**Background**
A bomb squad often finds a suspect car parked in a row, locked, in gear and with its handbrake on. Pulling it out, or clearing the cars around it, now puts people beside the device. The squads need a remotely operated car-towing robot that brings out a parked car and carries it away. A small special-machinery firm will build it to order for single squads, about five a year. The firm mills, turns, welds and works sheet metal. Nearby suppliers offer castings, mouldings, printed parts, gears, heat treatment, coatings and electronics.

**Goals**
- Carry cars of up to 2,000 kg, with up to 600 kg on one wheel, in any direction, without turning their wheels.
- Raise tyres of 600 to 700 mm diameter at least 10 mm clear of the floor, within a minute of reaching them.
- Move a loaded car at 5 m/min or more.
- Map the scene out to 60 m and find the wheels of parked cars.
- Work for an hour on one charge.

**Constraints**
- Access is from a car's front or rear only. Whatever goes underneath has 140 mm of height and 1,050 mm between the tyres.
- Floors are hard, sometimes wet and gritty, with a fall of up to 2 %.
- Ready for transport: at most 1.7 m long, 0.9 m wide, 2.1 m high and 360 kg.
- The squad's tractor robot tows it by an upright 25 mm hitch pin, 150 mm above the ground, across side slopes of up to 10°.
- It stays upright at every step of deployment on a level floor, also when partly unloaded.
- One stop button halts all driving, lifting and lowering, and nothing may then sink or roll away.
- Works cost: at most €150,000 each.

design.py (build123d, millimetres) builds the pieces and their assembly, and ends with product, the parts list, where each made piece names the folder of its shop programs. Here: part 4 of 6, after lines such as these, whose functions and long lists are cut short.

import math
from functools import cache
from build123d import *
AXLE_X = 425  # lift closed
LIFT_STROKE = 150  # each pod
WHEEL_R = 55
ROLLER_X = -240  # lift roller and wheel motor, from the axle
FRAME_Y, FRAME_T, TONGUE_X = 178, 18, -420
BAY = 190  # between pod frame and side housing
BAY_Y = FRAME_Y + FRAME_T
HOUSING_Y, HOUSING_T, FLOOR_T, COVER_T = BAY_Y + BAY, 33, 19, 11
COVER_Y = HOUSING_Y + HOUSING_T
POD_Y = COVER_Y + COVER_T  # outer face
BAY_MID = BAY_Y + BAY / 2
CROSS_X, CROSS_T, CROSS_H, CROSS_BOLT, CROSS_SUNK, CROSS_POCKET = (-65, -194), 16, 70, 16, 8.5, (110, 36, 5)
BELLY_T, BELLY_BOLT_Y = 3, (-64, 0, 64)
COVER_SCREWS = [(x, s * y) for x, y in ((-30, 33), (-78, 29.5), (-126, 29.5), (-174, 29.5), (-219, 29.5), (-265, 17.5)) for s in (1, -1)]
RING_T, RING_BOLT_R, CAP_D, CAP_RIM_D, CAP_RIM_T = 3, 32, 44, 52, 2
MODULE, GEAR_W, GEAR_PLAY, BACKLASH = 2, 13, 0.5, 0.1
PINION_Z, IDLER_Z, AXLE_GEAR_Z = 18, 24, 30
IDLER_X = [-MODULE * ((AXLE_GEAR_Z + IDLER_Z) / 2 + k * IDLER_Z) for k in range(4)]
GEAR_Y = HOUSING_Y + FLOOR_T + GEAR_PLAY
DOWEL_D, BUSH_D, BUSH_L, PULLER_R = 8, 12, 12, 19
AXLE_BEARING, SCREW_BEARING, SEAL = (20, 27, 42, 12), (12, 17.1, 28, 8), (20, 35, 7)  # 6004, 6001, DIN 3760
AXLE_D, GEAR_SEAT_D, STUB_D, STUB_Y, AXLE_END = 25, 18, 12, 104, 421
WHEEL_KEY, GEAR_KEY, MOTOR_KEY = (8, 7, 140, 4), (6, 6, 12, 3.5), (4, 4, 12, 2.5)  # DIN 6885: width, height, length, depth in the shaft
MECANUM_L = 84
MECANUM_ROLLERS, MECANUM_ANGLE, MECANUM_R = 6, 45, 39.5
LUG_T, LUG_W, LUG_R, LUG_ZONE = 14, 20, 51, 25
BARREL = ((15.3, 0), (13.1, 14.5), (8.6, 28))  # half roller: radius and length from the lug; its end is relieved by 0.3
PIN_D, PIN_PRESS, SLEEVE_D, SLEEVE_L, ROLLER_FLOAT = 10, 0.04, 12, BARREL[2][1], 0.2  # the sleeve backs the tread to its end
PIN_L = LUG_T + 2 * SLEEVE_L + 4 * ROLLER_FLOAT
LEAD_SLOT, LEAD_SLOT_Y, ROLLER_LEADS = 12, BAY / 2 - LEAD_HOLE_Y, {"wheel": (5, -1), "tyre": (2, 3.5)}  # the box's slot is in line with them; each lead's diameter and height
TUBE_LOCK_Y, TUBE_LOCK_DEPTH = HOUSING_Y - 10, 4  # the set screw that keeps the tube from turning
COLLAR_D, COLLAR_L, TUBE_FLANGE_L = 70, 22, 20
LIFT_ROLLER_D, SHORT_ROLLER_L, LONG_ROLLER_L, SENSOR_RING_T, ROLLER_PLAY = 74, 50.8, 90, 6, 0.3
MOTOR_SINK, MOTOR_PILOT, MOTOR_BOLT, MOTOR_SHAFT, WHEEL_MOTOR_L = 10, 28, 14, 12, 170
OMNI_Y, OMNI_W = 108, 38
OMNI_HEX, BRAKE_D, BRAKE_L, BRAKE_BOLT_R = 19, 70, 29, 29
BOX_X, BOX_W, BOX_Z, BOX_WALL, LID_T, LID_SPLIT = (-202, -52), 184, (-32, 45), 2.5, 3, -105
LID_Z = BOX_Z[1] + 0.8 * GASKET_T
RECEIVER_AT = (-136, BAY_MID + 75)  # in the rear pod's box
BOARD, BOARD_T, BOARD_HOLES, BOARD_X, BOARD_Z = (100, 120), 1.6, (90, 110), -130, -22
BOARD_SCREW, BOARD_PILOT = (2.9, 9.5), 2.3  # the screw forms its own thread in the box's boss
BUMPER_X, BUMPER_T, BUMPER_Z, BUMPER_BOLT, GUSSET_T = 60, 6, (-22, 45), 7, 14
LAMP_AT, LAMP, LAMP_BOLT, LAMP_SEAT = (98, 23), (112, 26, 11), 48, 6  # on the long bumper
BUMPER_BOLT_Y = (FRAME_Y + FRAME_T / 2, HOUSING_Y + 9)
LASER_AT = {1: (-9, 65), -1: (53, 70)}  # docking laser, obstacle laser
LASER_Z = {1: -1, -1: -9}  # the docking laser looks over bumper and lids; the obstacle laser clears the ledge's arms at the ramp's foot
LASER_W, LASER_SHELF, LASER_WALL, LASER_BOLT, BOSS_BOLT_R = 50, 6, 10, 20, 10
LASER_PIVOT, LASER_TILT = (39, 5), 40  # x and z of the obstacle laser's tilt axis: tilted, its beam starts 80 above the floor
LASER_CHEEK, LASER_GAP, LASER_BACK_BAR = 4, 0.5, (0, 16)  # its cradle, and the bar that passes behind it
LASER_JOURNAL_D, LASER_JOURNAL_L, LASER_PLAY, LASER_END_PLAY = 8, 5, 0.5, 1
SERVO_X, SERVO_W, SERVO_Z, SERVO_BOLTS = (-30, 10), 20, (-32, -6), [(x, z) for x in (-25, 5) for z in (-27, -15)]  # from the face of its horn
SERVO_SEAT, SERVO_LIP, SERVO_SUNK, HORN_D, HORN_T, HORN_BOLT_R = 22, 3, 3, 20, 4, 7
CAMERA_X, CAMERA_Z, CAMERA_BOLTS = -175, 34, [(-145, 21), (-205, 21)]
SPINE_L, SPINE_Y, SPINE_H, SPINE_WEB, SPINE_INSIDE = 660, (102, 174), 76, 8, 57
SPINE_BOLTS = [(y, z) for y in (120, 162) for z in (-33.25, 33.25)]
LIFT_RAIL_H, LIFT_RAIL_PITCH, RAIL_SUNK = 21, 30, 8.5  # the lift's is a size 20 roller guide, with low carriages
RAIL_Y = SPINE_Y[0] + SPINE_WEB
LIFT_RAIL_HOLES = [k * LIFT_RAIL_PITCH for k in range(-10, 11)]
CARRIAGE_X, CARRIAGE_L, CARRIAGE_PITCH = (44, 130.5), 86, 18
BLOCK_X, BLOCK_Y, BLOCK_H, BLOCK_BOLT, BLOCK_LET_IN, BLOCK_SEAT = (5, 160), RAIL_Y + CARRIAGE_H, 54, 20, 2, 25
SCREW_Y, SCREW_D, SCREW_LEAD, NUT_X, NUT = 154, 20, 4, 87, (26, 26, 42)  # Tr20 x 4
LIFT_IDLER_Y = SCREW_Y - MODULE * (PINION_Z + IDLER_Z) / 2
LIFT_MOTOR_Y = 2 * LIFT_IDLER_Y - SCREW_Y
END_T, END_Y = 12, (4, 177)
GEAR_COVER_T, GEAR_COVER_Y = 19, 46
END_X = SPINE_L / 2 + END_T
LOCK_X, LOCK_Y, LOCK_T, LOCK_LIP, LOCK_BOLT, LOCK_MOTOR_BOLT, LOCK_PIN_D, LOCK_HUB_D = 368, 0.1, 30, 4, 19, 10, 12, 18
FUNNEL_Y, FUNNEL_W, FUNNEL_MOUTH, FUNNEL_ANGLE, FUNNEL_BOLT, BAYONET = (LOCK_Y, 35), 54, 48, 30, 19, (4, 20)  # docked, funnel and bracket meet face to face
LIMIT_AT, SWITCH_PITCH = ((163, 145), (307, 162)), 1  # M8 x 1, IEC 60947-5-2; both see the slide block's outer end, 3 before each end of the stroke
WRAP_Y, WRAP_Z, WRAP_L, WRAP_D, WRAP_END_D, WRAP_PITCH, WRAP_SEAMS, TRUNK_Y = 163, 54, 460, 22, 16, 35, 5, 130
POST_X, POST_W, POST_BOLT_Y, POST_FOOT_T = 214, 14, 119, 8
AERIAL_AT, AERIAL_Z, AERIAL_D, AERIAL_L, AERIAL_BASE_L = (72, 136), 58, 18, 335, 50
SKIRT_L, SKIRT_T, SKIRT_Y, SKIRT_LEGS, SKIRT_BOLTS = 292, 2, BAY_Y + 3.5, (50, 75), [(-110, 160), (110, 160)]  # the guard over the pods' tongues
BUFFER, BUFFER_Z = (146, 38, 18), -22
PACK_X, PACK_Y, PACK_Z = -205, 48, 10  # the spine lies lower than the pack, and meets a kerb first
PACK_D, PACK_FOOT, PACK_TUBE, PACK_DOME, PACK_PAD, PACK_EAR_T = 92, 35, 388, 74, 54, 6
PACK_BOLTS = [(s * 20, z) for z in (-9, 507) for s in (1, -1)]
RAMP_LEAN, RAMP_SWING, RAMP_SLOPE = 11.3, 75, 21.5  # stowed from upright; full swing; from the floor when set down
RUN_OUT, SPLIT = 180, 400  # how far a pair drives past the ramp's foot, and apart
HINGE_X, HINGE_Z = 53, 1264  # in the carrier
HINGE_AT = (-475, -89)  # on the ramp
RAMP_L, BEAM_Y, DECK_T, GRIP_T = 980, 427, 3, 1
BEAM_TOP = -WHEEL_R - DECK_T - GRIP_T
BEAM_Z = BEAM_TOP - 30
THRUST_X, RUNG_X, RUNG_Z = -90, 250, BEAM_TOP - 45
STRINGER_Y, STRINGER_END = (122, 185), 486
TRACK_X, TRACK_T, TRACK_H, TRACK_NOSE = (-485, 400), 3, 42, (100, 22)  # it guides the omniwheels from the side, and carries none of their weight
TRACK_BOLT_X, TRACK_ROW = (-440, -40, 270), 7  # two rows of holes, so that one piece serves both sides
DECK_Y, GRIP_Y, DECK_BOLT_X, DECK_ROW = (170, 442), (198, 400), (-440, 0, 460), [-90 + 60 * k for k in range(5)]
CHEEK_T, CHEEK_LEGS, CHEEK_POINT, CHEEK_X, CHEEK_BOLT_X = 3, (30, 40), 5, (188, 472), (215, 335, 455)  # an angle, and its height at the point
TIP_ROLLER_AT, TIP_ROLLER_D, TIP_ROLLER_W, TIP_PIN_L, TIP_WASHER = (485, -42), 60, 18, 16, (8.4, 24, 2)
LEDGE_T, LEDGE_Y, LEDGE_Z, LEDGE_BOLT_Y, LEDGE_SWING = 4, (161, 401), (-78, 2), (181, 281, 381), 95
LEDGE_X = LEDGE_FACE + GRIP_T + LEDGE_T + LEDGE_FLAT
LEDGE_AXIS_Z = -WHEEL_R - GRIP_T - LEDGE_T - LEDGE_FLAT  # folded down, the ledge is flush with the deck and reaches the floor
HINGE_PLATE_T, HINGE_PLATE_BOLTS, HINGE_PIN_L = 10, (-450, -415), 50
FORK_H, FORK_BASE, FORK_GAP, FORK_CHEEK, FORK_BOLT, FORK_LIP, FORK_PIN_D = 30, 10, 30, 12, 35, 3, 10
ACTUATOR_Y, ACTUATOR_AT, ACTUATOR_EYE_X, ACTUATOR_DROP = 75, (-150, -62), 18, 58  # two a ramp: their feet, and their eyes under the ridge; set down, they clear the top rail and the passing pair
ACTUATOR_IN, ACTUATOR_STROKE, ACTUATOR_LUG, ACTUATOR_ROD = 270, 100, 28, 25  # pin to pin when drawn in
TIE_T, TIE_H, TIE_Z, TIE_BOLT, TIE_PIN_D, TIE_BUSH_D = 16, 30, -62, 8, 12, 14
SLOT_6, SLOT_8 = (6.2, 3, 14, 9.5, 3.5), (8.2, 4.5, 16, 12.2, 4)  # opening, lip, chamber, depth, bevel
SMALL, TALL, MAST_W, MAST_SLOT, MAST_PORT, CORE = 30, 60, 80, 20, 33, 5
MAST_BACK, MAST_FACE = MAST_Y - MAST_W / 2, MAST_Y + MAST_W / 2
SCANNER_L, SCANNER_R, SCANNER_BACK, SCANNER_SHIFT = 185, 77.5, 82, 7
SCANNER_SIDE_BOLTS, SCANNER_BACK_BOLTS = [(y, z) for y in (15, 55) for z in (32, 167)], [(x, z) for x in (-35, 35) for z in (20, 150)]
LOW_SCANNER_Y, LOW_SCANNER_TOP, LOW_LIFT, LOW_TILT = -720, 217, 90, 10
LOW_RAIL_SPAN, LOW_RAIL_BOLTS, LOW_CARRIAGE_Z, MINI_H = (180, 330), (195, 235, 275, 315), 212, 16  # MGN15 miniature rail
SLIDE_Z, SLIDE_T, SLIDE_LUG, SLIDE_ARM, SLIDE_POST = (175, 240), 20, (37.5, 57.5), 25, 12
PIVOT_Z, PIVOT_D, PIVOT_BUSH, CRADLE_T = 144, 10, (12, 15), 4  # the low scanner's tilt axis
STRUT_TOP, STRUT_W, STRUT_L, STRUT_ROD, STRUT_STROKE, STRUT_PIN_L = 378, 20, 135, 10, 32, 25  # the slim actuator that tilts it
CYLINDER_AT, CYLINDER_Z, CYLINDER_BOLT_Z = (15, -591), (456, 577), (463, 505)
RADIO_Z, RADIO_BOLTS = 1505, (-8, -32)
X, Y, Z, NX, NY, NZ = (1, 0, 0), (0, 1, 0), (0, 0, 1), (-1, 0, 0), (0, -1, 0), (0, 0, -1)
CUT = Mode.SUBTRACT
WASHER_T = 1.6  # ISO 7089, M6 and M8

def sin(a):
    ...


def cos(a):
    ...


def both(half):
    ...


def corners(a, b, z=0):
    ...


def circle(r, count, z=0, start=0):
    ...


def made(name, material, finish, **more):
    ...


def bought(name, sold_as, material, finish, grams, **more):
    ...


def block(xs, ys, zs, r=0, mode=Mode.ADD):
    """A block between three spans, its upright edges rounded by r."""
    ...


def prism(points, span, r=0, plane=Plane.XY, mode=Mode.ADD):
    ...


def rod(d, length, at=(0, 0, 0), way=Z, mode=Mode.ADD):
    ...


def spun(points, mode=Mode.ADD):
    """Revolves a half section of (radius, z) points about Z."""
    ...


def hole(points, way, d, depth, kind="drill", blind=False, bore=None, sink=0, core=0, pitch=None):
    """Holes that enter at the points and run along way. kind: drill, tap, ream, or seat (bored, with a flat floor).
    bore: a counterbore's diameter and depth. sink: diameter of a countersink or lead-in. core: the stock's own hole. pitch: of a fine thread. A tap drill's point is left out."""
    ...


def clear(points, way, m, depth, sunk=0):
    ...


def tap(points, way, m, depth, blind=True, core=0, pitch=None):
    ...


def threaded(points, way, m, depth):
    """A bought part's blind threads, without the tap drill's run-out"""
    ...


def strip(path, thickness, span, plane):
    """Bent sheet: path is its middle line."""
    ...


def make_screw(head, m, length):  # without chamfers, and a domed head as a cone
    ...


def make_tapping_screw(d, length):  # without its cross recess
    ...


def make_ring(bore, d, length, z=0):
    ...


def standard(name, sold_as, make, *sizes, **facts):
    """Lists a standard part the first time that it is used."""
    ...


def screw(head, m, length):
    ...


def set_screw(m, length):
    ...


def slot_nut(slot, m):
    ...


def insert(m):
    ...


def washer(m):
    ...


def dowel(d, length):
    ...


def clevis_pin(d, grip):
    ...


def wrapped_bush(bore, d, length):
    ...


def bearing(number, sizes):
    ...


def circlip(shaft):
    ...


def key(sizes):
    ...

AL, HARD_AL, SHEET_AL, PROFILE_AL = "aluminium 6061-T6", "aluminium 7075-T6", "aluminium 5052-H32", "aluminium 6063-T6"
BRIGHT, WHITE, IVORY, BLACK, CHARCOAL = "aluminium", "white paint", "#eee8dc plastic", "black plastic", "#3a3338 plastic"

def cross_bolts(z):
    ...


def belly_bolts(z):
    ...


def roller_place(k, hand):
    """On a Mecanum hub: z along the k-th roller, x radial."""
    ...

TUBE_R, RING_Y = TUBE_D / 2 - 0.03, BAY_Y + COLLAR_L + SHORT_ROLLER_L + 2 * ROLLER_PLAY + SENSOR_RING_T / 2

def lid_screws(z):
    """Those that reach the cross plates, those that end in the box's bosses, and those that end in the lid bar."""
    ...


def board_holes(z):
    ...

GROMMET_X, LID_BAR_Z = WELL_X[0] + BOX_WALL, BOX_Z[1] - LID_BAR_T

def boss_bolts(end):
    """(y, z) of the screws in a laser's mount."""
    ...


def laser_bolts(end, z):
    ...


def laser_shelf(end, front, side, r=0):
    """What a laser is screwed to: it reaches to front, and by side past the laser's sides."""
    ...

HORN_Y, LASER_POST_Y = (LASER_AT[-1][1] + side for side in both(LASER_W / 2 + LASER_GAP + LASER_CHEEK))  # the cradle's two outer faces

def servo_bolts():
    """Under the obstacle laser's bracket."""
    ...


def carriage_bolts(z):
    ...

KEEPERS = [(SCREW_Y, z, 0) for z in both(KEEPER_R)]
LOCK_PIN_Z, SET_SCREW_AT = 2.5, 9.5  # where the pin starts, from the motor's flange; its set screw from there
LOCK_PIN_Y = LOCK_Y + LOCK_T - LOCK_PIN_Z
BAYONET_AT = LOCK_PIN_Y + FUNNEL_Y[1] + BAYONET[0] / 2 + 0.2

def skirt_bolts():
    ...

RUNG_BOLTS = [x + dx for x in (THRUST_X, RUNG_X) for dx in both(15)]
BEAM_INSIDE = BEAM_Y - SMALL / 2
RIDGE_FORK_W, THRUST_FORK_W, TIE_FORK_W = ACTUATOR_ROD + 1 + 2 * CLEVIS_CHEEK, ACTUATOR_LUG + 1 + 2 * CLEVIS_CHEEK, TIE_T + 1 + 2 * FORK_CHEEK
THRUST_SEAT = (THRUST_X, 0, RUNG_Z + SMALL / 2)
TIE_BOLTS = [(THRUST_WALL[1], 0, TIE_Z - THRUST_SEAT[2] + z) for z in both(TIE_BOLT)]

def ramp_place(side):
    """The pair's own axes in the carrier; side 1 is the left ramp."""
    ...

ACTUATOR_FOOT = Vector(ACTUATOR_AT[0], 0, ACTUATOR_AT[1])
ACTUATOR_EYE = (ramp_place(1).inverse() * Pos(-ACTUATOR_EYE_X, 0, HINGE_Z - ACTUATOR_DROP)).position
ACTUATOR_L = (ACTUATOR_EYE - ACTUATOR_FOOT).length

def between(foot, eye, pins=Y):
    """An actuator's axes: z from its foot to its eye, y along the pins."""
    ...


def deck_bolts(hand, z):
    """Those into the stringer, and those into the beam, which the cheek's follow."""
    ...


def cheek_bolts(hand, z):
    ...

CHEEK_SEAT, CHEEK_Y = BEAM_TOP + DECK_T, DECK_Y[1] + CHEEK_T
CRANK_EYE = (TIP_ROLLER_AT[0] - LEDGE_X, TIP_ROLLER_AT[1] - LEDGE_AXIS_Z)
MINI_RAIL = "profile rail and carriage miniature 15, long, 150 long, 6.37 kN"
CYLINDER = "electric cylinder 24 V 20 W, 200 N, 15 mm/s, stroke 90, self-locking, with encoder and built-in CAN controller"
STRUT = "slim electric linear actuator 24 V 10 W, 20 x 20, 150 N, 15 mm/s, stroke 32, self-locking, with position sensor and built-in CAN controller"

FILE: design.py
@bought("Scanner carriage", MINI_RAIL, "bearing steel", "ground steel", 90)
def make_scanner_carriage():
    groove = [(7.55, 0), (7.55, 5), (6.35, 6.5), (7.55, 8), (7.55, 10.3)]
    with BuildPart() as car:
        block(both(28), both(16), (4, MINI_H))
        prism(groove + [(-y, z) for y, z in groove[::-1]], both(28), plane=Plane.YZ, mode=CUT)
        threaded(corners(12.5, 12.5, MINI_H), NZ, 3, 5.5)
    return car.part


def slide_bolts(z):
    return [(MAST_SLOT + x, LOW_CARRIAGE_Z + y, z) for x, y, _ in corners(12.5, 12.5)]


PIVOT_Y, STRUT_X = -MAST_FACE - MINI_H - SLIDE_T / 2, -SCANNER_R - STRUT_PIN_L / 2
STRUT_FOOT = Vector(STRUT_X, PIVOT_Y, STRUT_TOP)
STRUT_EYE = Vector(STRUT_X, LOW_SCANNER_Y + SCANNER_SIDE_BOLTS[2][0], LOW_SCANNER_TOP - SCANNER_SIDE_BOLTS[2][1])  # on a thread in the scanner's side


@made("Scanner slide", AL, BRIGHT)
def make_scanner_slide():  # two lugs below for the scanner's pivot, and a post beside the mast for the strut that tilts it
    """y up from the floor, z forward from the carriage."""
    (low, top), (inner, outer), foot, face = SLIDE_Z, SLIDE_LUG, PIVOT_Z - 12, STRUT_X - STRUT_PIN_L / 2
    back, head = face - SLIDE_POST, STRUT_TOP + 10
    with BuildPart() as slide:
        prism([(outer, top), (face, top), (face, head), (back, head), (back, top - SLIDE_ARM), (-outer, top - SLIDE_ARM), (-outer, foot), (-inner, foot), (-inner, low),
               (inner, low), (inner, foot), (outer, foot)], (0, SLIDE_T), 3)
        clear(slide_bolts(SLIDE_T), NZ, 3, SLIDE_T)
        tap([(CYLINDER_AT[0], top, -CYLINDER_AT[1] - MAST_FACE - MINI_H)], NY, 6, 10)
        tap([(back, STRUT_TOP, SLIDE_T / 2)], X, 6, SLIDE_POST, False)
        for s in (1, -1):
            hole([(s * outer, PIVOT_Z, SLIDE_T / 2)], (-s, 0, 0), PIVOT_BUSH[0], outer - inner, "ream", sink=PIVOT_BUSH[0] + 1)
    return slide.part


@bought("Scanner cylinder", CYLINDER, "aluminium", BRIGHT, 380)
def make_scanner_cylinder():
    """Its motor's can stands on a cast gear head, which is its bracket: a collar, a tapered nose, a slanted rib and a foot."""
    (low, top), (x, y) = CYLINDER_Z, CYLINDER_AT
    can, collar, slot, back = 21, (494, 516), -MAST_SLOT - x, -MAST_FACE - y
    with BuildPart() as cylinder:
        rod(2 * can, top - 8 - collar[0], (0, 0, collar[0]))
        block((slot - 9, can + 1), (-can - 1, back), collar, 12)
        spun([(0, low), (9, low), (13, low + 8), (13, low + 20), (17, collar[0]), (0, collar[0])])
        prism([(slot + 2, collar[0]), (0, collar[0]), (0, low), (-10, low)], (-back, 8), plane=Plane.XZ)
        block((slot - 9, 14), (back - 5, back), (low, collar[1]))
        block((12, can), (-6, back), (low + 8, low + 24), 3)  # the lead screw's end stop
        rod(8.1, top - 12 - low, (0, 0, low), mode=CUT)
        clear([(slot, -can - 1, z) for z in CYLINDER_BOLT_Z], Y, 6, back + can + 1, back + can - 4)
    return cylinder.part


@bought("Scanner cylinder cap", CYLINDER, "ABS", BLACK, 20)
def make_scanner_cylinder_cap():
    top = CYLINDER_Z[1]
    with BuildPart() as cap:
        spun([(0, top - 8), (20, top - 8), (20, top), (17, top + 2), (8, top + 2), (8, top + 6), (0, top + 6)])
        for x in both(13):  # its terminals
            block((x - 2.5, x + 2.5), both(4), (top + 2, top + 16))
    return cap.part


@bought("Scanner cylinder rod", CYLINDER, "stainless steel", "chrome", 90, threads=[{"male": True, "d": 6, "pitch": 1, "from": [0, 0, SLIDE_Z[1]], "to": [0, 0, SLIDE_Z[1] - 8]}])
def make_scanner_cylinder_rod():
    with BuildPart() as ram:
        rod(8, CYLINDER_Z[1] - 13 - LOW_LIFT - SLIDE_Z[1], (0, 0, SLIDE_Z[1]))
        rod(6, 8, (0, 0, SLIDE_Z[1]), NZ)
    return ram.part


def strut_eye(z):
    """y along the pins."""
    wide = STRUT_PIN_L - 0.4
    rod(STRUT_W - 4, wide, (0, -wide / 2, z), Y)
    rod(8.05, wide, (0, -wide / 2, z), Y, CUT)


@bought("Tilt strut", STRUT, "aluminium", "#e6e6ea paint", 170)
def make_tilt_strut():
    with BuildPart() as case:
        block(both(STRUT_W / 2), both(STRUT_W / 2), (-12, STRUT_L), 3)
        strut_eye(0)
        rod(STRUT_ROD + 0.1, STRUT_L, (0, 0, STRUT_L / 2), mode=CUT)
    return case.part


@bought("Tilt strut rod", STRUT, "stainless steel", "chrome", 70)
def make_tilt_strut_rod():
    """At half its stroke."""
    start, end = (STRUT_L + STRUT_STROKE) / 2, (STRUT_EYE - STRUT_FOOT).length
    with BuildPart() as ram:
        rod(STRUT_ROD, end - start, (0, 0, start))
        strut_eye(end)
    return ram.part


CRADLE_Y, CRADLE_Z, CRADLE_X = LOW_SCANNER_Y + SCANNER_BACK, (LOW_SCANNER_TOP - SCANNER_L, LOW_SCANNER_TOP), SLIDE_LUG[1] + 0.5 + CRADLE_T / 2
CRADLE_END, CRADLE_EYE = PIVOT_Y + 14, 14
CRADLE_TAPERS = [[(CRADLE_Y + 20, z), (CRADLE_END, PIVOT_Z + s * CRADLE_EYE), (CRADLE_END, z)] for s, z in zip((-1, 1), CRADLE_Z)]  # what is cut off its legs


def cradle_path():
    back = CRADLE_Y + CRADLE_T / 2
    return [(-CRADLE_X, CRADLE_END), (-CRADLE_X, back), (CRADLE_X, back), (CRADLE_X, CRADLE_END)]


def cradle_bolts():
    return [(x, CRADLE_Y + CRADLE_T, LOW_SCANNER_TOP - z) for x, z in SCANNER_BACK_BOLTS]


@made("Scanner cradle", SHEET_AL, BRIGHT)
def make_scanner_cradle():
    with BuildPart() as cradle:
        strip(cradle_path(), CRADLE_T, CRADLE_Z, Plane.XY)
        for taper in CRADLE_TAPERS:
            prism(taper, both(SCANNER_R), plane=Plane.YZ, mode=CUT)
        clear(cradle_bolts(), NY, 6, CRADLE_T)
        for s in (1, -1):
            hole([(s * (CRADLE_X + CRADLE_T / 2), PIVOT_Y, PIVOT_Z)], (-s, 0, 0), PIVOT_D, CRADLE_T, "ream")
    return cradle.part


@bought("Radio unit", "outdoor WLAN radio 24 V 8 W with rod aerial", "ABS", "white plastic", 260)
def make_radio_unit():
    """y out of the mast's face."""
    with BuildPart() as radio:
        block(both(22), (0, 24), (0, 130), 6)
        block(both(10), (0, 4), (-40, 2))
        with Locations((0, 12, 130)):
            Cone(5, 2.5, 105, align=(Align.CENTER, Align.CENTER, Align.MIN))
        clear([(0, 0, z) for z in RADIO_BOLTS], Y, 6, 4)
    return radio.part


@bought("Link radio", "remote control receiver 433 MHz, 5 V 1 W, 3.3 V serial", "ABS", "white plastic", 180)
def make_link_radio():
    with BuildPart() as radio:
        block(both(20), (0, 16), (0, 135), 4)
        rod(12, 5, (0, 16, 95), Y)  # the aerial socket's cap
        block(both(10), (0, 4), (-40, 2))
        clear([(0, 0, z) for z in RADIO_BOLTS], Y, 6, 4)
    return radio.part


@bought("Rod aerial", "rod aerial with M8 stud, 230 long", "rubber", "black rubber", 45, threads=[{"male": True, "d": 8, "pitch": 1.25, "from": [0, 0, 0], "to": [0, 0, -10]}])
def make_rod_aerial():
    with BuildPart() as aerial:
        spun([(0, -10), (4, -10), (4, 0), (7, 0), (7, 22), (6, 24), (5, 226), (3, 230), (0, 230)])
    return aerial.part


STOP = "emergency stop station, 40 mm mushroom, two break contacts 10 A"


@bought("Stop box", STOP, "PC", "#e8c01a plastic", 130)
def make_stop_box():
    with BuildPart() as box:
        block(both(34), both(34), (0, 50), 6)
        clear([(s * MAST_SLOT, s * 26, 50) for s in (1, -1)], NZ, 6, 50, 45)
    return box.part


@bought("Stop button", STOP, "PC", "#d02a22 plastic", 25)
def make_stop_button():
    with BuildPart() as button:
        spun([(0, 50), (14, 50), (14, 66), (20, 68), (20, 76), (15, 80), (0, 81)])
    return button.part


LASER_SERVO = "robot servo 5 V 1.5 A, 0.6 N m, metal gears, position sensor, 3.3 V serial, 40 x 20 x 26, with disc horn"


@bought("Laser servo", LASER_SERVO, "ABS", BLACK, 42)
def make_laser_servo():
    """z along its shaft."""
    with BuildPart() as servo:
        block(SERVO_X, both(SERVO_W / 2), SERVO_Z, 1.5)
        threaded([(x, -SERVO_W / 2, z) for x, z in SERVO_BOLTS], Y, 3, 6)
        rod(6.1, 10, (0, 0, SERVO_Z[1]), NZ, CUT)
    return servo.part


def horn_bolts(z):
    return circle(HORN_BOLT_R, 2, z)


@bought("Laser servo horn", LASER_SERVO, "aluminium", BRIGHT, 5)
def make_laser_servo_horn():
    with BuildPart() as horn:
        rod(HORN_D, HORN_T, way=NZ)
        rod(6, 9.9 - SERVO_Z[1], way=NZ)
        tap(horn_bolts(0), NZ, 3, HORN_T, False)
    return horn.part


@made("Obstacle laser cradle", "PA12", IVORY)
def make_obstacle_laser_cradle():
    """A shelf between a cheek for the servo's horn and a post with a journal. The post is narrow, so that a driver passes it."""
    (x, z), shelf = LASER_PIVOT, LASER_Z[-1]
    with BuildPart() as cradle:
        laser_shelf(-1, LASER_AT[-1][0] + LASER_W / 2, LASER_GAP + LASER_CHEEK)
        for y, d in ((HORN_Y, 2 * (x - LASER_AT[-1][0]) + LASER_W), (LASER_POST_Y - LASER_CHEEK, LASER_JOURNAL_D)):
            block((x - d / 2, x + d / 2), (-y, -y - LASER_CHEEK), (shelf, z))
            rod(d, LASER_CHEEK, (x, -y, z), NY)
        rod(LASER_JOURNAL_D - LASER_PLAY, LASER_JOURNAL_L, (x, -LASER_POST_Y, z), NY)
        chamfer(cradle.faces().sort_by(Axis.Y)[0].edges(), 0.5)
        clear([(x + dx, -HORN_Y - LASER_CHEEK, z) for dx, _, _ in horn_bolts(0)], Y, 3, LASER_CHEEK, LASER_CHEEK / 2)
    return cradle.part


# ======================================================================== putting it together
PLACES, BODIES, JOINS, JOINTS, COUPLES, LOOPS, DRIVES, TOOLS, CABLES = {}, {"base": []}, [], [], [], [], [], [], []


def at(point, z=Z, x=None):
    return Plane(point, x_dir=x or (X if abs(z[0]) < 0.9 else Y), z_dir=z).location


def moved(frame, points):
    return [tuple((frame * Pos(p)).position) for p in points]


class Group:
    """What is built aside as one. Its pieces are placed in its frame and belong to its body, unless another is named."""

    def __init__(self, name, frame, body):
        self.name, self.frame, self.body, self.steps = name, frame, body, []

    def point(self, p):
        return [round(v, 4) for v in (self.frame * Pos(p)).position]

    def way(self, v):
        return [round(a - b, 6) for a, b in zip((self.frame * Pos(v)).position, self.frame.position)]

    def copy(self, piece_name, spot, body=None):
        PLACES.setdefault(piece_name, []).append(self.frame * spot)
        name = f"{piece_name}-{len(PLACES[piece_name])}"
        BODIES.setdefault(body or self.body, []).append(name)
        return name

    def step(self, what, way, travel=None):
        how = {"path": [self.way(v) for v in way]} if isinstance(way, list) else {"from": self.way(way), "travel": travel or 120}
        self.steps.append({"put": what, **(how if self.steps else {})})
        return what

    def put(self, piece_name, *spots, way=Z, body=None, join=None, travel=None):
        names = self.step([self.copy(piece_name, spot, body) for spot in spots], way, travel)
        JOINS.extend([name, *join] for name in names if join)
        return names[0] if len(names) == 1 else names

    def unit(self, spot, way, *parts, travel=None):
        """The parts of one bought unit: names, or (name, body), or (name, body, place)."""
        parts = [(p, None, spot) if isinstance(p, str) else (*p, spot)[:3] for p in parts]
        return self.step([self.copy(name, place, body) for name, body, place in parts], way, travel)

    def add(self, other, way, travel=None):
        self.step([other], way, travel)

    def screws(self, head, m, length, points, out, body=None, aside=None, washers=False):
        """aside: the further moves of their way out, if the way along their axis is short."""
        if washers:
            self.put(washer(m), *[at(p, out) for p in points], way=out, body=body, travel=length + 20)
            points = moved(Pos(Vector(out) * WASHER_T), points)
        way = [tuple(v * (length + 8) for v in out), *aside] if aside else out
        return self.put(screw(head, m, length), *[at(p, out) for p in points], way=way, body=body, travel=length + 10)

    def inserts(self, m, host, points, out):
        self.put(insert(m), *[at(p, out) for p in points], way=out, join=(host, "press"), travel=12)

    def bar(self, piece_name, spot, way, slot=6):
        """A length of profile; the slot nuts that later screws need slide in before it is fitted."""
        bar = Group("", self.frame * spot, self.body)
        bar.name, bar.slot = bar.put(piece_name, Location()) + " with nuts", slot
        self.add(bar, way)
        return bar

    def bolts(self, bar, grip, points, out, m=6, head="Button", washers=False, aside=None, nuts=None):
        """Screws through grip into slot nuts in bar. nuts: the slot bar that stands in for them, or none at all if it is there already."""
        lip = {6: SLOT_6, 8: SLOT_8}[bar.slot][1]
        into = bar.frame.inverse() * self.frame
        names = [slot_nut(bar.slot, m)] * len(points) if nuts is None else nuts
        nuts = [bar.copy(name, at(p, bar.local(self.way(out)), Z) * Pos(0, 0, -grip - lip)) for name, p in zip(names, moved(into, points))]
        bar.steps[1]["put"].extend(nuts) if bar.steps[1:] else bar.step(nuts, Z, 1700)
        return self.screws(head, m, 2 * math.floor((grip + WASHER_T * washers + lip + (6 if bar.slot == 6 else 6.5)) / 2), points, out, aside=aside, washers=washers)

    def pin(self, grip, middle, out, body, d=FORK_PIN_D):
        """A clevis pin from out, and its circlip from the other side."""
        spot, back = at(middle, out) * Pos(0, 0, grip / 2), tuple(-v for v in out)
        pin = self.put(clevis_pin(d, grip), spot, way=out, body=body, travel=grip + 5)
        self.put(circlip(d), spot * Pos(0, 0, -grip - 1.25), way=back, body=body, join=(pin, "snap"), travel=8)

    def bushed(self, piece_name, spot, bush, bush_spot, body=None):
        """A piece with its bush pressed in, as a group of its own."""
        eye = Group("", self.frame * spot, body or self.body)
        host = eye.put(piece_name, Location())
        eye.put(bush, bush_spot, join=(host, "press"), travel=25)
        eye.name = host + " with bush"
        return eye

    def local(self, v):
        return tuple(round(a - b, 6) for a, b in zip((self.frame.inverse() * Pos(v)).position, self.frame.inverse().position))

    def joint(self, name, kind, on, point, axis, span=None, **more):
        JOINTS.append({"name": name, "type": kind, "on": on, "moves": name, "at": self.point(point), "axis": self.way(axis), **({"range": span} if span else {}), **more})
        return name

    def cable(self, d, finish, *way):
        """way: points, and before them the name of the body that holds them. A point's last three of six numbers are its heading."""
        body, stops = self.body, []
        for item in way:
            if isinstance(item, str):
                body = item
            else:
                stops.append((body, Vector(self.point(item[:3])), item[3:]))
        legs = [b[1] - a[1] for a, b in zip(stops, stops[1:])]
        headings = [(Vector(self.way(stop[2])) if stop[2] else a + b).normalized() for stop, a, b in zip(stops, legs[:1] + legs, legs + legs[-1:])]
        CABLES.append({"d": d, "finish": finish, "through": [[body, [round(v, 2) for v in p], [round(v, 4) for v in heading]] for (body, p, _), heading in zip(stops, headings)]})

    def order(self, out):
        """Its steps; the groups that they need are appended to out first."""
        steps = []
        for step in self.steps:
            first = step["put"][0]
            if isinstance(first, Group) and len(first.steps) > 1:
                inner = first.order(out)
                out.append({"group": first.name, "steps": inner})
                step = {**step, "put": ["@" + first.name]}
            elif isinstance(first, Group):
                step = {**step, "put": first.steps[0]["put"]}
            steps.append(step)
        return steps


def drive(joint, by, rated, peak, speed, brake=False):
    DRIVES.append({"joint": joint, "by": list(by), "rated": rated, "peak": peak, "speed": speed, "brake": brake})


def couple(follows, driver, ratio, between, **more):
    COUPLES.append({"follows": follows, "drive": driver, "ratio": ratio, "between": list(between), **more})

def battery(group, spot, way):
    group.unit(spot, way, "Battery tube", "Battery foot", "Battery dome", "Battery button")
    return moved(spot, [(PACK_PAD - PACK_EAR_T, y, z) for y, z in PACK_BOLTS])


def idler(group, name, on, spot, way):
    """A bushed idler on its own hinge. The bush closes as it is pressed in, and is then reamed to run on the m6 dowel."""
    gear = Group(name, group.frame * spot, name)
    wheel = gear.put("Idler", Location())
    gear.put(standard("Idler bush", "solid bronze bush ISO 4379, 8 x 12 x 12, CuSn8P, reamed to 8 E8 after pressing", make_ring, DOWEL_D + 0.04, BUSH_D, BUSH_L, material="bronze", finish="bronze"),
             Pos(0, 0, (GEAR_W - BUSH_L) / 2), join=(wheel, "press"))
    gear.joint(name, "hinge", on, (0, 0, 0), Z)
    group.add(gear, way)
    return wheel


def mecanum_wheel(name, frame, body, hand):
    wheel = Group(name, frame, body)
    hub = wheel.put("Mecanum hub " + ("left" if hand > 0 else "right"), Location())
    spots = [roller_place(k, hand) for k in range(MECANUM_ROLLERS)]
    for spot in spots:
        halves = [spot * Rot(turn, 0, 0) * Pos(0, 0, LUG_T / 2 + ROLLER_FLOAT) for turn in (0, 180)]
        for half, roller in zip(halves, wheel.put("Mecanum roller", *halves, way=tuple(Plane(spot).x_dir), travel=35)):
            wheel.put("Roller sleeve", half, way=tuple(Plane(half).z_dir), join=(roller, "glue"), travel=BARREL[2][1] + 2)
    for spot in spots:
        wheel.put("Roller pin", spot, way=tuple(Plane(spot).z_dir), join=(hub, "press"), travel=PIN_L + 8)
        wheel.screws("Flange", 5, 8, moved(spot, [(0, 0, -PIN_L / 2)]), tuple(-Plane(spot).z_dir))
    return wheel


def build_pod(name, frame, e):
    """e = 1 at the camera's end of the bogie, -1 at the lift motor's."""
    pod, out, side = Group(name, frame, name), (e, 0, 0), "left" if e > 0 else "right"
    wheel = name + " wheel"

    def across(x, y, turn=0):
        return at((e * (AXLE_X + x), y, 0), Y, out) * Rot(0, 0, turn)

    def upright(x, y, z):
        return at((e * (AXLE_X + x), y, z), Z, out)

    # It is stacked on the side housing, so that the motor's plug passes the tube and the cross plate before the frame shuts them.
    outer, inner = bearing(6004, AXLE_BEARING)
    case, pinion_turn = Group(name + " gear case", frame, name), 180 / PINION_Z
    housing = case.put("Side housing " + side, across(0, HOUSING_Y))
    rings = {housing: case.unit(across(0, HOUSING_Y), NY, outer, (inner, wheel))}
    case.put(dowel(DOWEL_D, 32), *[across(x, COVER_Y + 5 - 32) for x in IDLER_X], way=Y, join=(housing, "press"))
    motor = case.unit(across(ROLLER_X, HOUSING_Y + MOTOR_SINK), NY, "Wheel motor", ("Wheel motor shaft", name + " motor", across(ROLLER_X, HOUSING_Y + MOTOR_SINK, pinion_turn)))
    case.screws("Cap", 4, 12, moved(across(ROLLER_X, HOUSING_Y), corners(MOTOR_BOLT, MOTOR_BOLT, FLOOR_T - 4.5)), Y)
    pod.add(case, Y)
    pod.put("Cross plate", *[at((e * (AXLE_X + x) - CROSS_T / 2, BAY_MID, 0), X, Y) for x in CROSS_X], way=NY)
    pod.screws("Cap", 8, 30, moved(across(0, HOUSING_Y), cross_bolts(FLOOR_T - CROSS_SUNK)), Y)

    wheels = Group(name + " wheel set", frame, wheel)
    axle = wheels.put("Axle", across(0, STUB_Y))
    wheels.put(key(WHEEL_KEY), across(AXLE_D / 2 - WHEEL_KEY[3], BAY_MID), way=out, join=(axle, "press"))
    for s in (1, -1):  # the rollers on the floor under a pair form a diamond, which gives each wheel set a lever of 506 to steer with
        # Both wheels of a set are keyed alike, so that two half rollers at least share its load.
        wheels.add(mecanum_wheel(f"{name} Mecanum {s:+}", frame * across(0, BAY_MID + s * MECANUM_L / 2), wheel, -e), (0, s, 0))
        wheels.put(circlip(AXLE_D), across(0, BAY_MID + s * (MECANUM_L + 0.65) - 0.6), way=(0, s, 0), join=(axle, "snap"))
    pod.add(wheels, NY)

    rollers = Group(name + " roller set", frame, name)
    rollers.put("Motor tube", across(ROLLER_X, BAY_Y + 0.2))
    y = BAY_Y + COLLAR_L + ROLLER_PLAY
    rollers.put("Long lift roller", across(ROLLER_X, RING_Y + SENSOR_RING_T / 2 + ROLLER_PLAY), way=NY, travel=BAY,
                body=pod.joint(name + " long roller", "hinge", name, across(ROLLER_X, BAY_MID).position, Y))
    spot = at((e * (AXLE_X + ROLLER_X), RING_Y + e * SENSOR_RING_T / 2, 0), (0, -e, 0), out)
    ring = rollers.put("Sensor ring", spot, way=NY)
    rollers.put("Tyre switch", spot, way=(-0.6 * e, 0, 0.8), join=(ring, "glue"))
    rollers.put("Short lift roller", across(ROLLER_X, y), way=NY, body=pod.joint(name + " short roller", "hinge", name, across(ROLLER_X, y).position, Y))
    rollers.put("Tube collar", across(ROLLER_X, BAY_Y), way=NY)
    for s in (1, -1):
        rollers.put(set_screw(5, 5), at((e * (AXLE_X + ROLLER_X), BAY_Y + COLLAR_L / 2, s * (TUBE_R + 5)), (0, 0, s)), way=(0, 0, s), travel=15)
    pod.add(rollers, NY, BAY + 10)
    pod.put(set_screw(8, 16), at((e * (AXLE_X + ROLLER_X + COLLAR_D / 2 - TUBE_LOCK_DEPTH + 15.5), TUBE_LOCK_Y, 0), out), way=[(26 * e, 0, 0), (0, 0, 60)])

    back = Group(name + " frame", frame, name)
    plate = back.put("Pod frame", across(0, FRAME_Y))
    rings[plate] = back.unit(across(0, BAY_Y - AXLE_BEARING[3]), Y, outer, (inner, wheel))
    JOINS.extend([[rings[housing][0], housing, "glue"], *[[ring, axle, "press"] for _, ring in rings.values()]])
    pod.add(back, NY)
    pod.screws("Cap", 8, 30, moved(across(0, FRAME_Y), cross_bolts(CROSS_SUNK)), NY)
    belly = upright(0, BAY_MID, -CROSS_H / 2 - BELLY_T)
    pod.put("Belly plate", belly, way=NZ)
    pod.screws("Button", 6, 12, moved(belly, belly_bolts(0)), NZ)

    # The seal goes in after the axle, so that a sleeve can back the bearing's inner ring while the axle is pressed in.
    pod.put(standard("Shaft seal", "radial shaft seal DIN 3760 A 20 x 35 x 7 NBR", make_ring, *SEAL, material="rubber NBR", finish="black rubber"),
            across(0, HOUSING_Y + AXLE_BEARING[3]), way=Y, join=(housing, "press"))
    pod.put(key(GEAR_KEY), across(GEAR_SEAT_D / 2 - GEAR_KEY[3], GEAR_Y + GEAR_W / 2), way=[(5 * e, 0, 0), (0, 30, 0)], body=wheel, join=(axle, "press"))
    pod.joint(wheel, "hinge", name, across(0, BAY_MID).position, Y)
    last, last_joint, last_teeth = pod.put("Axle gear", across(0, GEAR_Y), way=Y, body=wheel, join=(axle, "glue")), wheel, AXLE_GEAR_Z
    for k, x in enumerate(IDLER_X):
        joint = f"{name} idler {k + 1}"
        gear = idler(pod, joint, name, across(x, GEAR_Y, (k + 1) % 2 * 180 / IDLER_Z), Y)
        couple(joint, last_joint, -last_teeth / IDLER_Z, (gear, last))
        last, last_joint, last_teeth = gear, joint, IDLER_Z
    pinion = pod.put("Pinion", across(ROLLER_X, GEAR_Y, pinion_turn), way=Y, body=pod.joint(name + " motor", "hinge", name, across(ROLLER_X, GEAR_Y).position, Y), join=(motor[1], "glue"))
    couple(name + " motor", last_joint, -IDLER_Z / PINION_Z, (pinion, last))
    drive(wheel, motor, 20, 36, 108, True)  # 15 N m x 30 / 18, less a fifth in five meshes
    pod.put("Side cover " + side, across(0, COVER_Y), way=Y)
    pod.screws("Cap", 3, 16, moved(across(0, POD_Y), [(x, y, -3.2) for x, y in COVER_SCREWS]), Y)
    pod.put("Hub cap", across(0, POD_Y - CAP_RIM_T), way=Y)
    pod.put("Hub ring", across(0, POD_Y), way=Y)
    pod.put(standard("Hub screw", "ISO7380 M3x8", make_screw, "Button", 3, 8, finish="blackened steel"),
            *[at(p, Y) for p in moved(across(0, POD_Y), circle(RING_BOLT_R, 8, RING_T, 22.5))], way=Y, travel=9)

    omni = pod.joint(name + " omniwheel", "hinge", name, across(0, OMNI_Y).position, Y)
    JOINTS[-1]["holds_by"] = pod.unit(across(0, FRAME_Y - BRAKE_L), NY, "Omni brake", ("Omni brake disc", omni))
    pod.screws("Cap", 4, 30, moved(across(0, FRAME_Y - BRAKE_L), circle(BRAKE_BOLT_R, 3, 6, 60)), NY)
    pod.put("Omniwheel", across(0, OMNI_Y), way=NY, body=omni)
    pod.put(circlip(STUB_D), across(0, OMNI_Y - 1.05), way=NY, body=wheel, join=(axle, "snap"))

    case = Group(name + " box", frame * upright(0, BAY_MID, 0), name)
    box = case.put("Electronics box", Location())
    case.inserts(3, box, lid_screws(LID_BAR_Z)[1], Z)
    pod.add(case, Z)
    pod.put("Lead grommet", *[upright(0, BAY_MID, 0) * at((GROMMET_X, y, 0), X) for y in both(LEAD_SLOT_Y)], join=(box, "press"))
    if e < 0:
        pod.put("Stop receiver", upright(*RECEIVER_AT, BOX_Z[0] + BOX_WALL), way=[(0, 0, 12), (0, -8, 0), (0, 0, 100)], join=(box, "glue"))
    pod.put("Node board", upright(BOARD_X, BAY_MID, BOARD_Z))
    pod.put(standard("Board screw", "TAPPING {}x{}".format(*BOARD_SCREW), make_tapping_screw, *BOARD_SCREW, finish="zinc steel"),
            *[Pos(p) for p in moved(upright(BOARD_X, BAY_MID, BOARD_Z), board_holes(BOARD_T))], travel=20)
    pod.put("Cable comb", *[upright(0, BAY_MID + y, 0) for y in both((BOX_W - BOX_WALL) / 2)], travel=20)
    pod.put("Lid bar", upright(0, BAY_MID, LID_BAR_Z))
    pod.put("Lid gasket", upright(0, BAY_MID, BOX_Z[1]))
    lids = upright(0, BAY_MID, LID_Z)
    pod.put("Small lid", lids)
    large = pod.put("Large lid", lids)
    for length, points in zip((20, 16, 10), lid_screws(LID_T)):
        pod.screws("Button", 3, length, moved(lids, points), Z)
    if e > 0:
        pod.put("Bogie radio", lids * Pos(-150, -45, LID_T), join=(large, "glue"))
        pod.put("Strip aerial", lids * Pos(-150, 8, LID_T), join=(large, "glue"))
        pod.put("Side camera", across(0, POD_Y), way=Y)
        pod.screws("Cap", 3, 12, moved(across(0, POD_Y), [(x, -z, 7) for x, z in CAMERA_BOLTS]), Y)

    pod.put("Bumper gusset", *[upright(0, y, 0) for y in BUMPER_BOLT_Y], way=out)
    nose, face = Group(name + " bumper", frame, name), e * (AXLE_X + BUMPER_X)
    bracket = nose.put("Docking laser bracket" if e > 0 else "Obstacle laser bracket", upright(0, 0, 0))
    nose.inserts(4, bracket, [(face - BUMPER_T * (e < 0), y, z) for y, z in boss_bolts(e)], X)
    nose.put("Long bumper" if e > 0 else "Short bumper", at((face, 0, 0), out, (0, e, 0)), way=X)
    nose.screws("Countersunk", 4, 16, [(face + BUMPER_T * (e > 0), y, z) for y, z in boss_bolts(e)], X)
    if e > 0:
        lamp = at((face + BUMPER_T, *LAMP_AT), X)
        nose.put("Bumper lamp", lamp, way=X)
        nose.screws("Cap", 4, 10, moved(lamp, [(y, 0, LAMP_SEAT) for y in both(LAMP_BOLT)]), X)
        mount = nose
    else:
        horn = at((e * (AXLE_X + LASER_PIVOT[0]), HORN_Y, LASER_PIVOT[1]), Y, out)
        mount = Group(name + " cradle", frame, pod.joint(name + " laser", "hinge", name, horn.position, NY, [0, LASER_TILT], after=rolled_off(name.split()[0])))
        drive(mount.body, mount.unit(horn, NY, ("Laser servo", name), "Laser servo horn"), 0.2, 0.6, 120)
        mount.put("Obstacle laser cradle", upright(0, 0, 0), way=Y, travel=20)
        mount.screws("Button", 3, 6, moved(horn, horn_bolts(LASER_CHEEK / 2)), Y)
    mount.unit(upright(*LASER_AT[e], LASER_Z[e]), Z, "Small laser", "Small laser cap")
    mount.screws("Cap", 3, 10, moved(upright(0, 0, 0), laser_bolts(e, LASER_Z[e] - LASER_SHELF)), NZ)
    if e < 0:
        nose.add(mount, [(0, -LASER_JOURNAL_L, 0), (0, 0, 80)])
        nose.screws("Cap", 3, 12, moved(upright(0, 0, SERVO_SUNK), servo_bolts()), NZ)
    pod.add(nose, out)
    pod.screws("Countersunk", 4, 35, [(face + e * BUMPER_T, y, z) for y in BUMPER_BOLT_Y for z in both(BUMPER_BOLT)], out)
    return pod


def build_bogie(name, frame):
    bogie, pods = Group(name, frame, name), {1: name + " front", -1: name + " rear"}
    lead, lift_motor, lock = name + " screw", name + " lift motor", name + " lock"
    bogie.put("Spine", at((0, SPINE_Y[0], 0), Y))
    bogie.put("Lift rail", at((0, RAIL_Y, 0), Y), way=Y)
    bogie.screws("Cap", 5, 20, [(x, RAIL_Y + LIFT_RAIL_H - RAIL_SUNK, 0) for x in LIFT_RAIL_HOLES], Y)
    for e, pod in pods.items():
        bogie.put("Lift carriage", *[at((e * x, RAIL_Y, 0), Y) for x in CARRIAGE_X], way=(e, 0, 0), body=pod)
        spot = at((0, BLOCK_Y, 0), Y, (e, 0, 0))
        bogie.put("Slide block", spot, way=Y, body=pod)
        bogie.screws("Cap", 5, 30, moved(spot, carriage_bolts(BLOCK_SEAT)), Y, pod)
        bogie.joint(pod, "slide", name, (e * NUT_X, RAIL_Y + LIFT_RAIL_H, 0), (e, 0, 0), [0, LIFT_STROKE], after=rolled_off(name.split()[0]))
    shaft, *nuts = bogie.unit(at((0, SCREW_Y, 0), NX), Y, ("Lead screw", lead), *[("Lead nut", pod, at((e * NUT_X, SCREW_Y, 0), Y)) for e, pod in pods.items()])
    bogie.joint(lead, "hinge", name, (0, SCREW_Y, 0), NX)
    couple(lead, pods[1], 360 / SCREW_LEAD, (shaft, nuts[0]), unit=True)
    couple(pods[-1], lead, SCREW_LEAD / 360, (nuts[1], shaft), unit=True)

    ends = {}
    for e, plate_name in ((-1, "Gear plate"), (1, "Tail plate")):
        end = ends[e] = Group(f"{name} {plate_name.lower()}", frame * at((e * SPINE_L / 2, 0, 0), (e, 0, 0)), name)
        end.plate = end.put(plate_name, Location())
        outer, inner = bearing(6001, SCREW_BEARING)
        rings = end.unit(Pos(SCREW_Y, 0, 0), NZ, outer, (inner, lead))
        JOINS.append([rings[1], shaft, "press"])
    gears, tail = ends[-1], ends[1]
    gears.screws("Flange", 5, 8, KEEPERS, NZ)
    gears.put(dowel(DOWEL_D, 30), Pos(LIFT_IDLER_Y, 0, 0.5), join=(gears.plate, "press"))
    motor = gears.unit(Pos(LIFT_MOTOR_Y, 0, 0), NZ, "Lift motor", ("Lift motor shaft", lift_motor))
    gears.screws("Cap", 4, 12, moved(Pos(LIFT_MOTOR_Y, 0, 0), corners(MOTOR_BOLT, MOTOR_BOLT, END_T - 4.5)), Z)
    funnel = Group(name + " funnel", gears.frame, name)
    funnel.inserts(5, funnel.put("Lock funnel", at((FUNNEL_Y[0], 0, LOCK_X - SPINE_L / 2), X, Z)), [(sum(FUNNEL_Y) / 2, z, END_T) for z in both(FUNNEL_BOLT)], NZ)
    gears.add(funnel, Z)
    gears.screws("Cap", 5, 20, [(sum(FUNNEL_Y) / 2, z, 0) for z in both(FUNNEL_BOLT)], NZ)
    bogie.add(gears, NX)
    bogie.put(circlip(SCREW_BEARING[0]), at((-SPINE_L / 2 - SCREW_BEARING[3] - 0.05, SCREW_Y, 0), NX), way=NX, body=lead, join=(shaft, "snap"), travel=30)
    layer = -END_X - GEAR_PLAY
    bogie.put(key(MOTOR_KEY), at((layer - GEAR_W / 2, SCREW_Y + MOTOR_SHAFT / 2 - MOTOR_KEY[3], 0), NX), way=Y, body=lead, join=(shaft, "press"))
    driven = bogie.put("Pinion", at((layer, SCREW_Y, 0), NX), way=NX, body=lead, join=(shaft, "glue"))
    middle = idler(bogie, name + " lift idler", name, at((layer, LIFT_IDLER_Y, 0), NX) * Rot(0, 0, 180 / IDLER_Z), NX)
    pinion = bogie.put("Pinion", at((layer, LIFT_MOTOR_Y, 0), NX), way=NX, body=bogie.joint(lift_motor, "hinge", name, (layer, LIFT_MOTOR_Y, 0), NX), join=(motor[1], "glue"))
    couple(name + " lift idler", lead, -PINION_Z / IDLER_Z, (middle, driven))
    couple(lift_motor, name + " lift idler", -IDLER_Z / PINION_Z, (pinion, middle))
    drive(pods[1], motor, 9000, 14000, 4, True)

    latch = Group(name + " latch", frame * at((LOCK_X, LOCK_Y + LOCK_T, 0), NY), name)
    latch.put("Lock bracket", Location())
    bogie.pin = latch.put("Lock pin", Pos(0, 0, LOCK_PIN_Z), way=NZ, body=latch.joint(lock, "hinge", name, (0, 0, LOCK_PIN_Z), Z, [0, 90]))
    turner = latch.unit(Location(), NZ, "Lock motor", ("Lock motor shaft", lock))
    latch.screws("Cap", 3, 35, corners(LOCK_MOTOR_BOLT, LOCK_MOTOR_BOLT, LOCK_T), Z)
    latch.put(set_screw(4, 5), at((8, 0, LOCK_PIN_Z + SET_SCREW_AT), X), way=X, body=lock)
    drive(lock, turner, 3, 6, 90)
    tail.add(latch, Z)
    tail.screws("Cap", 5, 20, [(LOCK_Y + LOCK_T / 2, z, 0) for z in both(LOCK_BOLT)], NZ)
    bogie.add(tail, X)
    bogie.screws("Cap", 5, 20, [(END_X, y, z) for y, z in SPINE_BOLTS], X)
    # The cover goes on last, so that an anvil can back the screw's end while the tail bearing is pressed on.
    bogie.put("Gear cover", at((-END_X, 0, 0), NX), way=NX)
    bogie.screws("Cap", 5, 40, [(-END_X - GEAR_COVER_T, y, z) for y, z in SPINE_BOLTS], NX)
    bogie.put("Limit switch", *[Pos(x, y, SPINE_H / 2) for x, y in LIMIT_AT])
    bogie.screws("Flange", 6, 12, battery(bogie, at((PACK_X, PACK_Y, PACK_Z), X), NY), NY)

    for e, pod in pods.items():
        bogie.add(build_pod(pod, frame, e), Y)
        bogie.screws("Cap", 6, 25, [(e * x, BAY_Y - 6.5, z) for x in CARRIAGE_X for z in both(BLOCK_BOLT)], Y, pod)
    guard = bogie.put("Spine guard", Location())
    bogie.screws("Button", 4, 10, skirt_bolts(), Z)
    bogie.put("Tyre buffer", at((0, SKIRT_Y, BUFFER_Z), Y), way=Y, join=(guard, "glue"))
    loom = Group(name + " loom", frame, name)
    loom.put("Spiral wrap", at((0, WRAP_Y, WRAP_Z), X))
    for e in (1, -1):
        loom.put("Cable post", Pos(e * POST_X, WRAP_Y, SPINE_H / 2), way=(e, 0, 0))
    bogie.add(loom, Z)
    bogie.screws("Cap", 4, 16, [(x, POST_BOLT_Y, SPINE_H / 2 + POST_FOOT_T) for x in both(POST_X)], Z)
    bogie.unit(Pos(*AERIAL_AT, SPINE_H / 2), Z, "Whip aerial elbow", ("Whip aerial", None, at((*AERIAL_AT, AERIAL_Z), NX)))
    TOOLS.append({"on": f"Long lift roller-{len(PLACES['Long lift roller'])}", "at": bogie.point((-ROLLER_X - AXLE_X, BAY_MID, LIFT_ROLLER_D / 2)), "payload_kg": 500})
    wire_bogie(bogie, pods)
    return bogie


def build_pair(side, ramp):
    pair, frame = Group(side + " pair", ramp.frame, None), ramp.frame
    bogies = [build_bogie(f"{side} {letter}", frame * Rot(0, 0, turn)) for letter, turn in (("A", 0), ("B", 180))]
    for bogie in bogies:
        pair.add(bogie, NY)
    for bogie, s in zip(bogies, (1, -1)):
        spot = at((s * (LOCK_X - BAYONET[1] / 2), s * (LOCK_PIN_Y - BAYONET_AT), 0), (s, 0, 0))
        pair.put(dowel(*BAYONET), spot, way=(s, 0, 0), body=bogie.name + " lock", join=(bogie.pin, "press"), travel=25)
    a, b = (bogie.name for bogie in bogies)
    # The pair only stands on the ramp. Locked, it has four driven wheels and goes any way; a lone bogie goes along its rollers, on its braked omniwheels.
    pair.joint(a, "turn-slide", ramp.body, (-AXLE_X - RUN_OUT, 0, 0), X, {"slide": [0, ROLL_OFF], "turn": [0, RAMP_SLOPE]}, about=pair.way(NY),
               lifts_off=True, comes_out=True, after={**SET_DOWN, a + ".slide": ROLL_OFF})
    pair.rest = JOINTS[-1]["holds_by"] = [f"Long bumper-{len(PLACES['Long bumper']) - 1}"]
    pair.joint(b, "slide", a, (LOCK_X, 0, 0), NY, [0, SPLIT], comes_out=True, after={**rolled_off(side), a + " lock": 90, b + " lock": 90})
    return pair


def rolled_off(side):
    return {**SET_DOWN, side + " A.slide": ROLL_OFF, side + " A.turn": RAMP_SLOPE}


SIDES = ("left", "right")


def standing(slope, fold):
    """The hinge's height when the ramp stands on its tip rollers."""
    x, z = CRANK_EYE
    along, out = LEDGE_X + x * cos(fold) + z * sin(fold) - HINGE_AT[0], LEDGE_AXIS_Z - x * sin(fold) + z * cos(fold) - HINGE_AT[1]
    return along * sin(slope) - out * cos(slope) + TIP_ROLLER_D / 2


def lowered(slope, fold):
    """The ramps' swing from stowed, and their ledges' fold."""
    return {side + part: value for side in SIDES for part, value in ((" ramp", 90 - slope - RAMP_LEAN), (" ledge", fold))}


HOIST_STROKE = math.floor(HINGE_Z - standing(RAMP_SLOPE, LEDGE_SWING))  # until the tip rollers have run out
SWUNG_OUT = lowered(RAMP_SLOPE, LEDGE_SWING)
SET_DOWN = {**SWUNG_OUT, "hoist": -HOIST_STROKE}
RAMP_FOOT = HINGE_AT[0] + (HINGE_Z - HOIST_STROKE - HINGE_AT[1] * cos(RAMP_SLOPE) - WHEEL_R) / sin(RAMP_SLOPE)  # where an axle's wheels meet the floor
ROLL_OFF = math.floor(RAMP_FOOT + AXLE_X + RUN_OUT)


def flat_on(y, thickness, z=0, x=0):
    """The place of a plate that stands along the ramp, with its middle at y."""
    return at((x, y + thickness / 2, z), NY)


def ramp_side(ramp, s):
    """A beam with its knuckle and hinge plate."""
    side, inward = Group(f"{ramp.name} side {s:+}", ramp.frame, ramp.body), (0, -s, 0)
    beam = side.bar("Ramp beam", at((0, s * BEAM_Y, BEAM_Z), X), Y)
    side.put("Knuckle", at((HINGE_AT[0], s * BEAM_Y, BEAM_Z), X), way=NX)
    side.screws("Button", 6, 45, [(-RAMP_L / 2, s * BEAM_Y, BEAM_Z + z) for z in both(15)], NX)
    side.put("Hinge plate", flat_on(s * (BEAM_INSIDE - HINGE_PLATE_T / 2), HINGE_PLATE_T, BEAM_Z), way=inward)
    side.bolts(beam, HINGE_PLATE_T, [(x, s * (BEAM_INSIDE - HINGE_PLATE_T), BEAM_Z + z) for x in HINGE_PLATE_BOLTS for z in both(15)], inward)
    ramp.add(side, (0, s, 0))
    return beam


def build_ramp(side, sign):
    name = side + " ramp"
    ramp = Group(name, ramp_place(sign), name)
    beams = {1: ramp_side(ramp, 1)}
    ramp.bar("Ramp rung", at((THRUST_X, 0, RUNG_Z), Y, Z), NY)
    rung = ramp.bar("Ramp rung", at((RUNG_X, 0, RUNG_Z), Y, Z), NY)
    beams[-1] = ramp_side(ramp, -1)
    face = BEAM_Y + SMALL / 2
    for s, beam in beams.items():
        out = (0, s, 0)
        ramp.screws("Flange", 6, 45, [(x, s * face, RUNG_Z) for x in RUNG_BOLTS], out)
        for y in STRINGER_Y:
            stringer = ramp.bar("Ramp stringer", at((0, s * y, BEAM_TOP - SMALL / 2), X), Z)
            ramp.bolts(stringer, SMALL, [(x + 15, s * y, RUNG_Z - SMALL / 2) for x in (THRUST_X, RUNG_X)], NZ, washers=True)
            if y == STRINGER_Y[0]:
                track_y, slot_z = y - SMALL / 2, BEAM_TOP - SMALL / 2
                ramp.put("Wheel track", at((0, s * track_y, slot_z + TRACK_ROW), (0, 0, -s), X))
                for x in TRACK_BOLT_X:
                    ramp.bolts(stringer, TRACK_T, [(x, s * (track_y - TRACK_T), slot_z)], (0, -s, 0))
        plate = ramp.put("Deck left" if s > 0 else "Deck right", Pos(0, 0, BEAM_TOP))
        inner, (first, *row) = deck_bolts(s, BEAM_TOP + DECK_T)
        ramp.bolts(stringer, DECK_T, inner, Z)
        ramp.bolts(beam, DECK_T, [first], Z, 4)
        ramp.bolts(beam, DECK_T, row, Z, 4, nuts=["Deck slot bar"])
        ramp.put("Grip sheet", Pos(0, s * sum(GRIP_Y) / 2, BEAM_TOP + DECK_T), way=[(0, 0, 10), (1000, 0, 0)], join=(plate, "glue"))
        ramp.put("Cheek left" if s > 0 else "Cheek right", Location())
        ramp.bolts(beam, DECK_T + CHEEK_T, cheek_bolts(s, CHEEK_SEAT + CHEEK_T), Z, 4, nuts=[])
    fork = at((RUNG_X + TALL / 2, 0, RUNG_Z), X, Z)
    ramp.put("Actuator fork", fork, way=X)
    ramp.bolts(rung, FORK_BASE, moved(fork, [(0, y, FORK_BASE) for y in both(FORK_BOLT)]), X, head="Cap")
    ramp.beams = beams
    ramp.joint(name, "hinge", "hoist", (HINGE_AT[0], 0, HINGE_AT[1]), NY, [0, RAMP_SWING])
    for y in both(ACTUATOR_Y):
        link(ramp, f"{name} {y:+}", ACTUATOR_FOOT + (0, y, 0), ACTUATOR_EYE + (0, y, 0), [ACTUATOR_IN - ACTUATOR_L + v for v in (0, ACTUATOR_STROKE)], "hoist")
    return ramp


def link(group, name, foot, eye, stroke, pushed, pins=Y):
    """The joints of an actuator that stands on the group's body."""
    group.joint(name + " actuator", "hinge", group.body, foot, pins, [-20, 20])
    group.joint(name + " rod", "slide", name + " actuator", foot, (eye - foot).normalized(), stroke)
    LOOPS.append({"between": [name + " rod", pushed], "at": group.point(eye), "axis": group.way(pins)})


def build_strut(name, frame):
    """A ramp's tie, thrust fork and two actuators: with the ridge they make a triangle, on which the ramp hangs."""
    strut, units = Group(name + " strut", frame, name), []
    strut.put("Thrust fork", Pos(THRUST_SEAT))
    strut.add(strut.bushed("Ramp tie", flat_on(0, TIE_T, HINGE_AT[1], HINGE_AT[0]), wrapped_bush(TIE_PIN_D, TIE_BUSH_D, TIE_T - 1), Pos(0, 0, 0.5)), NX)
    strut.screws("Cap", 8, 35, moved(Pos(THRUST_SEAT), TIE_BOLTS), X)
    for y in both(ACTUATOR_Y):
        spot = Pos(0, y, 0) * between(ACTUATOR_FOOT, ACTUATOR_EYE)
        units.append(strut.unit(spot, NX, ("Actuator", f"{name} {y:+} actuator"), ("Actuator rod", f"{name} {y:+} rod")))
        strut.pin(THRUST_FORK_W, spot.position, (0, math.copysign(1, y), 0), name)
    drive(name, units[0], 600, 600, 4, True)
    return strut
